**Hand-over after the visit to the nut-tree nursery group**

They need a folding patch budding knife with two parallel blades, for walnut and pecan. One press and roll round the rootstock makes both cross cuts. The same tool cuts the bud patch, so patch and window match in height. Their grafters now make the cuts one at a time, and poor fits cost them buds.

**Volume:** 2,000 a year.

**What they want**
- Patch height anywhere from 24 to 30 mm. One fixed height will do, but the edges must be parallel within 0.5 mm over their length.
- At least 45 mm of straight edge on each cut, for bark up to 6 mm thick.
- Shut, it goes in a work-trouser pocket: at most 105 mm long, 45 mm wide and 30 mm deep over everything, with no edge or point in reach of a finger.
- At most 150 g.
- It stays open and stays shut by itself. Opening or folding takes 5 to 30 N near the points.
- A normal cut takes about 60 N in total, anywhere along the edges. A grafter leaning on the knife can put 150 N on the middle of the edges, shared by the two. Nothing may yield.

**Conditions:** sap, rain, grit and long days in the hand. Grafters hone their own blades on a stone every day, and wipe and oil their knives. They expect it to look and feel at home beside their other grafting knives.

**Price:** middle of the range. It is a working tool, not a collector's piece.

**Our side:** a small hand-tool works with turning, milling, grinding, sheet cutting and bending, woodworking, heat treatment and hand assembly. Outside suppliers do castings, plastic mouldings, plating, springs and standard fasteners.

**Design reasoning**

**What the cut asks of the knife**

1. **Load cases.** The hard case is 150 N at mid edge, 75 N a blade. The normal case is 30 N a blade, at worst on the points. Both push the edges toward the handle's back, so they should drive the blades onto a stop and never toward folding.

2. **Accuracy.** Patch and window come from the same pair of edges, so the exact height matters little. Parallelism matters more, and it has to survive the play in a folding joint.

**Two blades that fold as one**

3. **Two slip joints on one centre block.** The alternative is one joint in the middle, carrying both blades on a yoke. If one edge meets the bark first, its 75 N acts 13.3 mm off that joint and twists it with 1,000 N mm. The shut edges would also need two slots to hide in. I put a joint at each slot, with one long pivot pin through both so that the axes are in line.

4. **Spacing from the stack.** Block 21.8 mm, two glue lines of 0.1 mm, two liners of 1.2 mm and one slot width of 2.2 mm put the edges 26.6 mm apart. Outer liners and 4.2 mm scales bring the handle to 39.6 mm, or 40.8 mm over the pin heads.

5. **A tie near the points.** The tang is 2.1 mm thick in a 2.2 mm slot and is guided over 11 mm. A free blade could wander 0.1 / 11 × 73 = 0.7 mm at the point, more than the whole allowance. A fixed spacer would remove the play but keep any error in the blades. An M3 threaded rod with a nut on each side of each blade clamps them and lets the fitter set the spacing. The shut blade, 1.6 mm thick, has 0.3 mm of room on each side for that adjustment.

6. **Rod clear of the bark.** The rod sits in a hump on the spine, 13 mm from the edge. Nut corners reach 3.2 mm from its axis, which leaves 9.8 mm for bark.

**Holding open without a lock**

7. **Stop.** The blade's shoulder butts on the nose of a backspring, 5.6 mm below the pivot. At rest the spring pushes up on the tang with an estimated 105 N, 2.8 mm behind the pivot, which adds 290 N mm. Each stop takes (75 × 46 + 290) / 5.6 = about 670 N. Since cutting presses the blades onto this stop, I leave out a lock, which would add parts and a second action to each fold.

8. **Spring.** It is a beam on two pins: fulcrum at 40 mm from the front, tail at 87.5 mm. It is cut with 0.85 mm of preload, of which pin play takes 0.15 mm. The tang's 5.5 mm radius lifts it 0.95 mm more in mid swing, and that rise is the detent. I estimate 245 N there, so the stress at the fulcrum hole is 245 × 34.5 × 2.8 / 29.3 = 810 MPa. At 46 HRC the steel yields near 1,250 MPa.

9. **Swing of 170°.** The edge lies 5° to the handle both open and shut, so the tang bears on the same spring seat at equal distances either side of the pivot. Shut, a kick at the heel lands on the end of that seat and holds the edge 0.9 mm above the spring at the fulcrum.

**Pins that do not pinch the joints**

10. **Pivot pin.** It is 3.45 mm in diameter, with 2.46 mm ends. Its shoulders stand 28.8 mm apart and the outer liners are riveted against them, so the clamp never reaches the tangs.

11. **Centre pin.** It takes the stop's thrust and the spring's own push, about 690 N a side. Bending is 690 × 0.575 / 1.46 = 272 MPa, against about 400 MPa for bright-drawn 304. It lies so near the back that the rounded scale offers no flat seat, so it is peened on the outer liners under the scales.

12. **Rear pin.** It holds down the spring tails and helps to keep the scales on. The stop's thrust doesn't reach it, only the tail's 245 × 34.5 / 47.5 = 178 N a side. Bending is 178 × 0.575 / 0.74 = 138 MPa, against 280 MPa for 430 wire, so 1.96 mm is enough.

**Materials and how they are made at 2,000 a year**

13. **Blades and springs:** O1 tool steel. It takes a keen edge from a hand stone, and one plate serves both. A stainless blade would resist sap better but is slower to hone every day. All flat metal is laser-cut, since a blanking die does not pay at this number. That asks for radii in inside corners and grinding stock on working faces. Blades are hardened to about 59 HRC and ground afterwards, so no thin edge goes through the quench.

14. **Liners:** 430 stainless sheet, one outline for all four. Only the pivot hole differs: 3.5 mm inside, 2.5 mm outside. They give the joints metal walls; slots sawn straight in wood would swell onto the tangs.

15. **Block and scales:** oiled acacia, routed and drilled. An aluminium block would weigh about 78 g against 20 g and take the knife past 150 g. Flat-sawn, the block moves about 22 × 4 × 0.0015 = 0.13 mm over four points of moisture, within the 0.2 mm of play in the two slots.

16. **Pins:** 430 rivet wire for the two with visible heads, 304 for the centre pin.

17. **Bought:** M3 rod cut to 33 mm and four ISO 4032 nuts.

**Assembly**

1. Glue the inner liners to the block in a jig that sets 24.4 mm overall.
2. Put the inner nuts, blades and outer nuts on the rod.
3. Slide the blade pair over the inner liners from the front. Push in the pivot pin and the rear pin.
4. Hang each spring unbent on the rear pin, swing it up to its tang and add the outer liners. The backs stand 0.5 mm proud at the centre hole.
5. Press the backs flush in a vice, push the centre pin through and peen it.
6. Glue on the scales and spin the pivot and rear heads into their seats.
7. Sand wood and liners flush, and oil.
8. Set the points to the heel spacing with a gauge, tighten the outer nuts with threadlocker, then hone.

**Check against the brief**

| Target | Verdict |
| --- | --- |
| Patch 24 to 30 mm | Met: 26.6 mm |
| Parallel within 0.5 mm | To be tested; set with a gauge on each knife |
| Straight edge 45 mm | Met: 54 mm |
| Bark 6 mm | Met: 9.8 mm under the nuts |
| Shut 105 × 45 × 30 mm | Met: 95 × 41 × 27 mm |
| No edge or point in reach | Met: at least 5 mm below the slot mouth |
| 150 g | Met: wood 27, liners 50, springs 16, blades 21, pins, rod and nuts 8, about 122 g |
| Stays open and shut | To be tested; preloaded at both ends |
| 5 to 30 N to move | To be tested, clean and with sap and grit in the joints; estimated peaks 14 N opening, 18 N folding |
| 60 N anywhere | Met: (30 × 73 + 290) / 5.6 = 440 N a stop at the points, below the hard case |
| 150 N at mid edge | Met: centre pin 272 of 400 MPa; pivot pin 138 of 280 MPa at its shoulder |
| Honed daily on a stone | Open: the blades stand 25 mm apart, so the inner bevels need a narrower stone; the grafters must say what they use |
| Long days in the hand, at home beside their knives | Not shown; grafters must try it before release |
| Middle price | Not costed; parts and labour must be priced before release |

**Trade-offs I accept**
- 150 N on the points alone would take the centre pin to its yield point.
- There is no lock: a push on the spines folds the knife.
- O1 rusts and nothing seals the joints, so the knife needs its wipe and oil.
- The visible pin heads bear on wood. The glue, the pivot shoulders and the centre rivet hold the stack if that wood shrinks.
- A hard squeeze on the shut spines bends the springs and lowers the edges. I estimate 0.6 mm left at 150 N, to be tested.
- Another patch height needs another block, and pins and a rod to match. The rod only trims.

design.py (build123d, millimetres) builds the pieces and their assembly, and ends with product, the parts list, where each made piece names the folder of its shop programs. Its other words: bodies: what moves as one, the first standing still; joins: how the copies of a body hold; joints: a tree, each at 0 in the pose drawn; holds_by: the pair that keeps a setting, or hand, or load; stops: copies that meet at the end of a range; followers: pushed along until they touch; order: each copy with the way it comes from, and how far; show: about six seconds of the product at work; stands: false if it is held, hung or bolted down; set: formed after fitting; flexes: a piece that bends as the hinge; carries: the load of its use; yearly: how many are made in a year; spec: the ratings, loads, sizes and flows of such a product; turn: leaves its place by turning.

FILE: design.py
"""Folding double-blade patch budding knife: two slip joints on one wooden block, the blades tied by a threaded rod."""
from math import asin, atan, cos, degrees, radians, sqrt, tan

from build123d import *


# Handle, seen from the side: x from its front to the butt, y up from its back
LENGTH, FRONT_DEPTH, BUTT_DEPTH, BUTT_RAKE, CORNER_R = 94, 13, 15.5, 1.2, 0.5
BLOCK_W, LINER_T, SLOT_W = 21.8, 1.2, 2.2
GLUE = 0.1  # between block and inner liners; it takes up the error of planing
SCALE_T, SCALE_R, BUTT_BEVEL, BUTT_BEVEL_ANGLE = 4.2, 5, 2, 30

# Pins
PIVOT, PIVOT_HEAD, REAR, REAR_HEAD, HEAD_H = (5.5, 8), 4.2, (87.5, 5), 3, 1
HEAD_SUNK, HEAD_PLAY = 0.4, 0.2  # flat seats for the heads in the crown of the scales
PIVOT_D, PIVOT_HOLE = 3.45, 3.5  # running fit; the outer liners are riveted against its shoulders, so that tangs and springs stay free
PIN_D, PIN_HOLE = 2.46, 2.5  # centre pin, and the ends of the pivot pin: slip fit
REAR_D, REAR_HOLE = 1.96, 2  # slip fit
CENTRE = (40, 2.8)  # fulcrum of the springs, which also takes the thrust of the open stop
CENTRE_HEAD, POCKET_D, POCKET_DEPTH, POCKET_POINT = 3.3, 3.6, 0.5, 118  # its heads lie on the outer liners, in drilled pockets of the scales
WOOD_PLAY = 0.1  # room for the pins to swell

# Blade: origin on the pivot, x along the edge toward the tang
RISE = 5  # degrees by which the open edge rises toward the point
SWING = 170  # degrees from open to shut
TANG_T, BLADE_T = 2.1, 1.6
POINT_X, HEEL_X, PLUNGE_X, EDGE_Y = -73.5, -19.5, -16, 4.5
CHOIL, CHOIL_R = (-16.3, 3.2), 0.8
KICK, KICK_R, KICK_FOOT_X, KICK_FOOT_R = (-15, 5.5), 0.6, -6, 20
TANG_HALF, CAM_R, CAM_CORNER_R, NOTCH_R = 4.3, 5.5, 1, 0.8  # the cam that lifts the spring
SPINE_Y, SPINE_TAPER = -8.2, 2  # at the shoulder; degrees
ROD, ROD_HOLE, HUMP_R, HUMP_FOOT_R = (-63, -8.5), 3.2, 5, 1.5
GRIND_ANGLE, HONE_ANGLE, LAND = 4, 15, 0.3  # degrees a side; what the flat grind leaves at the edge
NICK, NICK_DEPTH, NICK_SLOPE, NICK_CUTTER_D, NICK_CUTTER_W = (-47.5, -7.6), 0.6, 22, 80, 3

# Backspring, in the handle's coordinates
PRELOAD = 0.85  # the spring is drawn free, as cut: open or shut, the tang bends it back by this much, less 0.15 of play at the pins
SPRING_H, REAR_BOSS_R, BLEND_R, NOSE_R = 5.6, 2.8, 3, 1
SEAT_L = 22  # from the end of the seat the arm deepens to the fulcrum, for even stress
ARM_L = 37  # this far it is only as thick as the tang, and runs free between the liners
TAIL_HOLE = 2.3  # only its lower side bears on the rear pin, so it takes up errors of pitch and no thrust
NOSE_X = 0.03  # play at the open stop, which the spring takes up by turning the blade on

# M3 x 0.5 threaded rod and ISO 4032 nuts, for a 5.5 mm spanner
ROD_D, ROD_CHAMFER, NUT_AF, NUT_H = 3, 0.35, 5.5, 2.4

# Across the handle, from its middle
INNER_Y = BLOCK_W / 2 + GLUE + LINER_T / 2
BLADE_Y = INNER_Y + LINER_T / 2 + SLOT_W / 2
OUTER_Y = 2 * BLADE_Y - INNER_Y
SCALE_Y = OUTER_Y + LINER_T / 2
SHOULDER_Y, HEAD_Y = OUTER_Y - LINER_T / 2, SCALE_Y + SCALE_T - HEAD_SUNK
ROD_L = round(2 * (BLADE_Y + NUT_H) + BLADE_T)

SIDE_VIEW = [(0, 0), (LENGTH + BUTT_RAKE, 0), (LENGTH, BUTT_DEPTH), (0, FRONT_DEPTH)]
LINER_HOLES = [(PIVOT, PIVOT_HOLE), (REAR, REAR_HOLE), (CENTRE, PIN_HOLE)]
OUTER_HOLES = [(PIVOT, PIN_HOLE), (REAR, REAR_HOLE), (CENTRE, PIN_HOLE)]
BLOCK_HOLES = [(at, d + WOOD_PLAY) for at, d in LINER_HOLES]
SCALE_HOLES = [(PIVOT, PIN_HOLE + WOOD_PLAY, PIVOT_HEAD + HEAD_PLAY), (REAR, REAR_HOLE + WOOD_PLAY, REAR_HEAD + HEAD_PLAY)]
SPRING_HOLES = [(CENTRE, PIN_HOLE), ((REAR[0], REAR[1] + (TAIL_HOLE - REAR_HOLE) / 2), TAIL_HOLE)]


def corner(sketch, point):
    return sketch.vertices().sort_by_distance((*point, 0))[0]


def handle_outline():
    with BuildSketch() as outline:
        Polygon(*SIDE_VIEW, align=None)
        fillet(outline.vertices(), CORNER_R)
    return outline.sketch


def drilled_plate(outline, thickness, holes):
    with BuildPart() as plate:
        extrude(outline, amount=thickness / 2, both=True)
        for at, d in holes:
            with Locations(at):
                Hole(d / 2)
    return plate.part


def make_block():
    return drilled_plate(handle_outline(), BLOCK_W, BLOCK_HOLES)


def make_liner():
    return drilled_plate(handle_outline(), LINER_T, LINER_HOLES)


def make_outer_liner():
    return drilled_plate(handle_outline(), LINER_T, OUTER_HOLES)


def make_near_scale():
    rake = degrees(atan(BUTT_RAKE / BUTT_DEPTH))
    bevel = Location((*SIDE_VIEW[1], SCALE_T), (0, 0, rake)) * Location((-BUTT_BEVEL, 0, 0), (0, 90 - BUTT_BEVEL_ANGLE, 0))
    with BuildPart() as cover:
        with BuildSketch(Plane.XY.offset(SCALE_T)):
            Polygon(*SIDE_VIEW, align=None)
        extrude(amount=-2 * SCALE_R)
        fillet(cover.edges().group_by(Axis.Z)[-1].sort_by(SortBy.LENGTH)[2:], SCALE_R)  # both long edges
        split(bisect_by=Plane(bevel), keep=Keep.BOTTOM)
        extrude(handle_outline(), amount=SCALE_T, mode=Mode.INTERSECT)
        for at, d, seat in SCALE_HOLES:
            with Locations((*at, SCALE_T)):
                CounterBoreHole(d / 2, seat / 2, HEAD_SUNK)
        with BuildSketch(), Locations(CENTRE):
            Circle(POCKET_D / 2)
        extrude(amount=POCKET_DEPTH, mode=Mode.SUBTRACT)
        with Locations((*CENTRE, POCKET_DEPTH)):
            Cone(POCKET_D / 2, 0, POCKET_D / 2 / tan(radians(POCKET_POINT / 2)), align=(Align.CENTER, Align.CENTER, Align.MIN), mode=Mode.SUBTRACT)
    return cover.part


def make_far_scale():
    return mirror(make_near_scale(), Plane.XY)


def blade_outline(stock=0):
    """stock is left on the kick, the cam and the shoulder."""
    half, cam_r = TANG_HALF + stock, CAM_R + stock
    cam_x = sqrt(cam_r**2 - half**2)
    cam_top, cam_bottom, kick_foot = (cam_x, half), (cam_x, -half), (KICK_FOOT_X, half)
    kick = (KICK[0], KICK[1] + stock)
    # The shoulder of the open blade stands square to the handle's back, against the nose of the spring
    notch, shoulder = [((stock - PIVOT[0]) / cos(radians(RISE)) - y * tan(radians(RISE)), y) for y in (-half, SPINE_Y)]
    point = Vector(POINT_X, EDGE_Y)
    to_rod = Vector(ROD) - point
    slant = asin(HUMP_R / to_rod.length)  # the slanted end runs into the hump at a tangent
    slant_end = point + to_rod.rotate(Axis.Z, -degrees(slant)) * cos(slant)
    spine_end = (ROD[0], SPINE_Y - (shoulder[0] - ROD[0]) * tan(radians(SPINE_TAPER)))
    with BuildSketch() as outline:
        with BuildLine():
            Polyline(cam_top, kick_foot, kick, CHOIL, (HEEL_X, EDGE_Y), point, slant_end, spine_end, shoulder, notch, cam_bottom)
            ThreePointArc(cam_bottom, (cam_r, 0), cam_top)
        make_face()
        with Locations(ROD):
            Circle(HUMP_R)
        for at, r in [(cam_top, CAM_CORNER_R), (cam_bottom, CAM_CORNER_R), (notch, NOTCH_R), (kick_foot, KICK_FOOT_R),
                      (kick, KICK_R), (CHOIL, CHOIL_R), ((ROD[0] + HUMP_R, spine_end[1]), HUMP_FOOT_R)]:
            fillet(corner(outline, at), r)
    return outline.sketch


def nick_plane():
    """The wall of the nail nick, from its deepest point: x along the spine, y out of the blade, z toward the edge."""
    wall = Plane((0, 0, 0), x_dir=(-1, 0, 0), z_dir=(0, 1, 0)).rotated((NICK_SLOPE, 0, 0)).rotated((0, 0, SPINE_TAPER))
    return Plane(Vector(*NICK, BLADE_T / 2) - wall.y_dir * NICK_DEPTH, wall.x_dir, wall.z_dir)


def make_near_blade():
    grind_h = (BLADE_T - LAND) / 2 / tan(radians(GRIND_ANGLE))
    hone_h = LAND / 2 / (tan(radians(HONE_ANGLE)) - tan(radians(GRIND_ANGLE)))
    below, above = ROD[1] - HUMP_R - 1, EDGE_Y + 1
    with BuildPart() as blade:
        extrude(blade_outline(), amount=TANG_T / 2, both=True)
        with BuildSketch(Plane.YZ.offset(PLUNGE_X)):  # honed bevel, flat grind, and the flat that the nuts bear on
            Polygon((EDGE_Y, 0), (EDGE_Y - hone_h, hone_h * tan(radians(HONE_ANGLE))), (EDGE_Y - grind_h, BLADE_T / 2),
                    (below, BLADE_T / 2), (below, TANG_T), (above, TANG_T), (above, 0), align=None)
            mirror(about=Plane.XZ)
        extrude(amount=POINT_X, mode=Mode.SUBTRACT)
        Hole(PIVOT_HOLE / 2)
        with Locations(ROD):
            Hole(ROD_HOLE / 2)
        with BuildSketch(nick_plane()):
            Circle(NICK_CUTTER_D / 2, align=(Align.CENTER, Align.MIN))
        extrude(amount=NICK_CUTTER_W, mode=Mode.SUBTRACT)
    return blade.part


def make_far_blade():
    return mirror(make_near_blade(), Plane.XY)


# The tang's corner bears on the spring's seat behind the pivot when open, and as far before it when shut
# The kick of the shut blade lands on the end of the same seat, and keeps the edge off the spring
CAM_CORNER = Vector(sqrt((CAM_R - CAM_CORNER_R) ** 2 - (TANG_HALF - CAM_CORNER_R) ** 2), CAM_CORNER_R - TANG_HALF).rotate(Axis.Z, -RISE)
SEAT_H = PIVOT[1] + CAM_CORNER.Y - CAM_CORNER_R + PRELOAD
SHUT_SAG = PRELOAD / (CENTRE[0] - PIVOT[0] + CAM_CORNER.X)  # slope of the bent arm


def spring_outline(stock=0):
    """stock is left on the nose and the inner edge."""
    nose, top = (NOSE_X - stock, SEAT_H + stock), SPRING_H + stock
    tail = [SIDE_VIEW[1], (LENGTH + BUTT_RAKE * (1 - top / BUTT_DEPTH), top)]
    with BuildSketch() as outline:
        Polygon((nose[0], SHUT_SAG * CENTRE[0]), (CENTRE[0], 0), *tail, (CENTRE[0], top), (SEAT_L, nose[1]), nose, align=None)
        with Locations(REAR):
            Circle(REAR_BOSS_R)
        fillet([corner(outline, (REAR[0] + side * REAR_BOSS_R, top)) for side in (-1, 1)], BLEND_R)
        fillet(corner(outline, nose), NOSE_R)
    return outline.sketch


def make_backspring():
    with BuildPart() as spring:
        add(drilled_plate(spring_outline(), SLOT_W, SPRING_HOLES))
        with BuildSketch(Plane.XY.offset(TANG_T / 2), Plane.XY.offset(-SLOT_W / 2)):  # running clearance on both flanks of the arm
            Rectangle(ARM_L, SPRING_H, align=Align.MIN)
        extrude(amount=(SLOT_W - TANG_T) / 2, mode=Mode.SUBTRACT)
    return spring.part


def peened_pin(shank, head_d):
    """shank: its radii and heights from the middle of the handle to the head."""
    crown, rim = (0, shank[-1][1] + HEAD_H), (head_d / 2, shank[-1][1])
    with BuildPart() as pin:
        with BuildSketch(Plane.XZ):
            with BuildLine():
                Polyline(crown, (0, 0), *shank, rim)
                TangentArc(crown, rim, tangent=(1, 0))
            make_face()
        revolve(axis=Axis.Z)
        mirror(about=Plane.XY)
    return pin.part


def make_pivot_pin():
    return peened_pin([(PIVOT_D / 2, 0), (PIVOT_D / 2, SHOULDER_Y), (PIN_D / 2, SHOULDER_Y), (PIN_D / 2, HEAD_Y)], PIVOT_HEAD)


def make_rear_pin():
    return peened_pin([(REAR_D / 2, 0), (REAR_D / 2, HEAD_Y)], REAR_HEAD)


def make_centre_pin():
    return peened_pin([(PIN_D / 2, 0), (PIN_D / 2, SCALE_Y)], CENTRE_HEAD)


def make_spacer_rod():
    with BuildPart() as rod:
        Cylinder(ROD_D / 2, ROD_L, align=(Align.CENTER, Align.CENTER, Align.MAX))
        chamfer(rod.edges().filter_by(GeomType.CIRCLE), ROD_CHAMFER)
    return rod.part


def make_nut():
    bevel = tan(radians(30))
    with BuildPart() as nut:
        with BuildSketch():
            RegularPolygon(NUT_AF / 2, 6, major_radius=False)
        extrude(amount=NUT_H)
        with BuildSketch(Plane.XZ):
            Polygon((ROD_D / 2, 0), (NUT_AF / 2, 0), (NUT_AF / 2 + 1, bevel), (NUT_AF / 2 + 1, NUT_H - bevel),
                    (NUT_AF / 2, NUT_H), (ROD_D / 2, NUT_H), align=None)
        revolve(axis=Axis.Z, mode=Mode.INTERSECT)
    return nut.part


def layer(y, at=(0, 0), turn=0):
    """Stands a piece upright at y across the handle, its z toward the near side."""
    return Location((at[0], y, at[1]), (90, 0, turn))


def on_open_blade(point, y):
    return list((layer(y, PIVOT, -RISE) * Location(point)).position)


ROD_AT = on_open_blade(ROD, 0)[::2]
NUT_YS = [side * BLADE_Y + y for side in (-1, 1) for y in (-BLADE_T / 2, BLADE_T / 2 + NUT_H)]

if __name__ == "__main__":
    liner, outer_liner, spring, nut = make_liner(), make_outer_liner(), make_backspring(), make_nut()
    assembly = Compound(children=[
        layer(0) * make_block(),  # Block-1
        *[layer(y) * liner for y in (-INNER_Y, INNER_Y)],  # Liner
        *[layer(y) * outer_liner for y in (-OUTER_Y, OUTER_Y)],  # Outer liner
        *[layer(y) * spring for y in (-BLADE_Y, BLADE_Y)],  # Backspring
        layer(-SCALE_Y) * make_near_scale(),  # Near scale-1
        layer(SCALE_Y) * make_far_scale(),  # Far scale-1
        layer(0, PIVOT) * make_pivot_pin(),  # Pivot pin-1
        layer(0, CENTRE) * make_centre_pin(),  # Centre pin-1
        layer(0, REAR) * make_rear_pin(),  # Rear pin-1
        layer(-BLADE_Y, PIVOT, -RISE) * make_near_blade(),  # Near blade-1
        layer(BLADE_Y, PIVOT, -RISE) * make_far_blade(),  # Far blade-1
        layer(-ROD_L / 2, ROD_AT) * make_spacer_rod(),  # Spacer rod-1
        *[layer(y, ROD_AT) * nut for y in NUT_YS],  # Nut
    ])

NEAR, FAR, DOWN = [0, -1, 0], [0, 1, 0], [0, 0, -1]
SIDES = [("near", "Backspring-1", "Near blade-1", -BLADE_Y), ("far", "Backspring-2", "Far blade-1", BLADE_Y)]


def pair(near, far):
    return [{"put": [near], "from": NEAR, "travel": 12}, {"put": [far], "from": FAR, "travel": 12}]


product = {
    "name": "Folding double-blade patch budding knife",
    "yearly": 2000,
    "pieces": {
        "Block": {"folder": "block", "material": "acacia", "finish": "acacia"},
        "Near scale": {"folder": "near_scale", "material": "acacia", "finish": "acacia"},
        "Far scale": {"folder": "far_scale", "material": "acacia", "finish": "acacia"},
        "Liner": {"folder": "liner", "material": "stainless steel 430", "finish": "stainless steel"},
        "Outer liner": {"folder": "outer_liner", "material": "stainless steel 430", "finish": "stainless steel"},
        "Backspring": {"folder": "backspring", "material": "tool steel O1", "finish": "blackened steel"},
        "Near blade": {"folder": "near_blade", "material": "tool steel O1", "finish": "steel"},
        "Far blade": {"folder": "far_blade", "material": "tool steel O1", "finish": "steel"},
        "Pivot pin": {"folder": "pivot_pin", "material": "stainless steel 430", "finish": "stainless steel", "set": True},
        "Rear pin": {"folder": "rear_pin", "material": "stainless steel 430", "finish": "stainless steel", "set": True},
        "Centre pin": {"folder": "centre_pin", "material": "stainless steel 304", "finish": "stainless steel", "set": True},
        "Spacer rod": {"bought": f"ROD M3x{ROD_L}", "finish": "zinc steel"},
        "Nut": {"bought": "ISO4032 M3", "finish": "zinc steel"},
    },
    "bodies": {"handle": ["Block-1"],
               "blades": ["Near blade-1", "Far blade-1", "Spacer rod-1", "Nut-1", "Nut-2", "Nut-3", "Nut-4"],
               **{f"{side} spring": [spring] for side, spring, _, _ in SIDES}},
    "joins": [*[[pin, cover, "stake"] for pin in ("Pivot pin-1", "Rear pin-1") for cover in ("Near scale-1", "Far scale-1")],
              *[["Centre pin-1", liner, "stake"] for liner in ("Outer liner-1", "Outer liner-2")],
              # Epoxy between wood and liners
              ["Liner-1", "Block-1", "glue"], ["Liner-2", "Block-1", "glue"],
              ["Near scale-1", "Outer liner-1", "glue"], ["Far scale-1", "Outer liner-2", "glue"]],
    "joints": [{"name": "fold", "type": "hinge", "on": "handle", "moves": "blades", "at": [PIVOT[0], 0, PIVOT[1]], "axis": FAR,
                "range": [0, SWING], "holds_by": ["Backspring-1", "Near blade-1"]},
               *[{"name": f"{side} flex", "type": "hinge", "on": "handle", "moves": f"{side} spring", "at": [CENTRE[0], y, CENTRE[1]],
                  "axis": NEAR, "range": [0, 3.5], "flexes": spring} for side, spring, _, y in SIDES]],
    "followers": [{"joint": f"{side} flex", "between": [spring, blade], "toward": -1} for side, spring, blade, _ in SIDES],
    "stops": [{"joint": "fold", "at": at, "between": [blade, spring]} for at in (0, SWING) for _, spring, blade, _ in SIDES],
    "order": [
        {"put": ["Block-1"]},
        # The inner liners are glued to the block in a jig that lines up their holes and edges, and holds them at their finished width
        *pair("Liner-1", "Liner-2"),
        # The outer nuts are tightened last, with threadlocker, which is not listed as a join
        {"group": "blade pair", "steps": [{"put": ["Spacer rod-1"]}, *pair("Nut-2", "Nut-3"), *pair("Near blade-1", "Far blade-1"), *pair("Nut-1", "Nut-4")]},
        {"put": ["@blade pair"], "from": [-1, 0, 0], "travel": 20},
        {"put": ["Pivot pin-1"], "from": NEAR, "travel": 45},
        {"put": ["Rear pin-1"], "from": NEAR, "travel": 45},
        # Each spring goes unbent on the rear pin and is swung up to its tang; its back then stands 0.5 out of the handle at the centre hole
        *[{"put": [spring], "turn": {"at": [REAR[0], y, REAR[1]], "axis": NEAR, "angle": 3}, "from": way, "travel": 12}
          for (_, spring, _, y), way in zip(SIDES, (NEAR, FAR))],
        *pair("Outer liner-1", "Outer liner-2"),
        # A vice presses both backs flush, which preloads the springs; the centre pin goes through point first, and is peened on the outer liners
        {"put": ["Centre pin-1"], "from": NEAR, "travel": 40},
        # The scales are glued on, and the heads of pivot pin and rear pin are spun down into their seats
        # Wood and liners are then sanded flush together and oiled; the shop oils each piece with its glue faces masked
        *pair("Near scale-1", "Far scale-1"),
    ],
    "show": [{"move": {"fold": SWING}, "seconds": 2.5}, {"move": {"fold": SWING}, "seconds": 1}, {"move": {"fold": 0}, "seconds": 2.5}],
    "carries": [{"on": ["Near blade-1", "Far blade-1"], "newtons": 60}],  # cutting bark
    "stands": False,  # it is held in the hand
    # A hand's full force of 150 N, shared by the edges
    "spec": {"loads": [{"on": blade, "newtons": 75, "way": DOWN, "at": on_open_blade(((POINT_X + HEEL_X) / 2, EDGE_Y), y)} for _, _, blade, y in SIDES]},
}
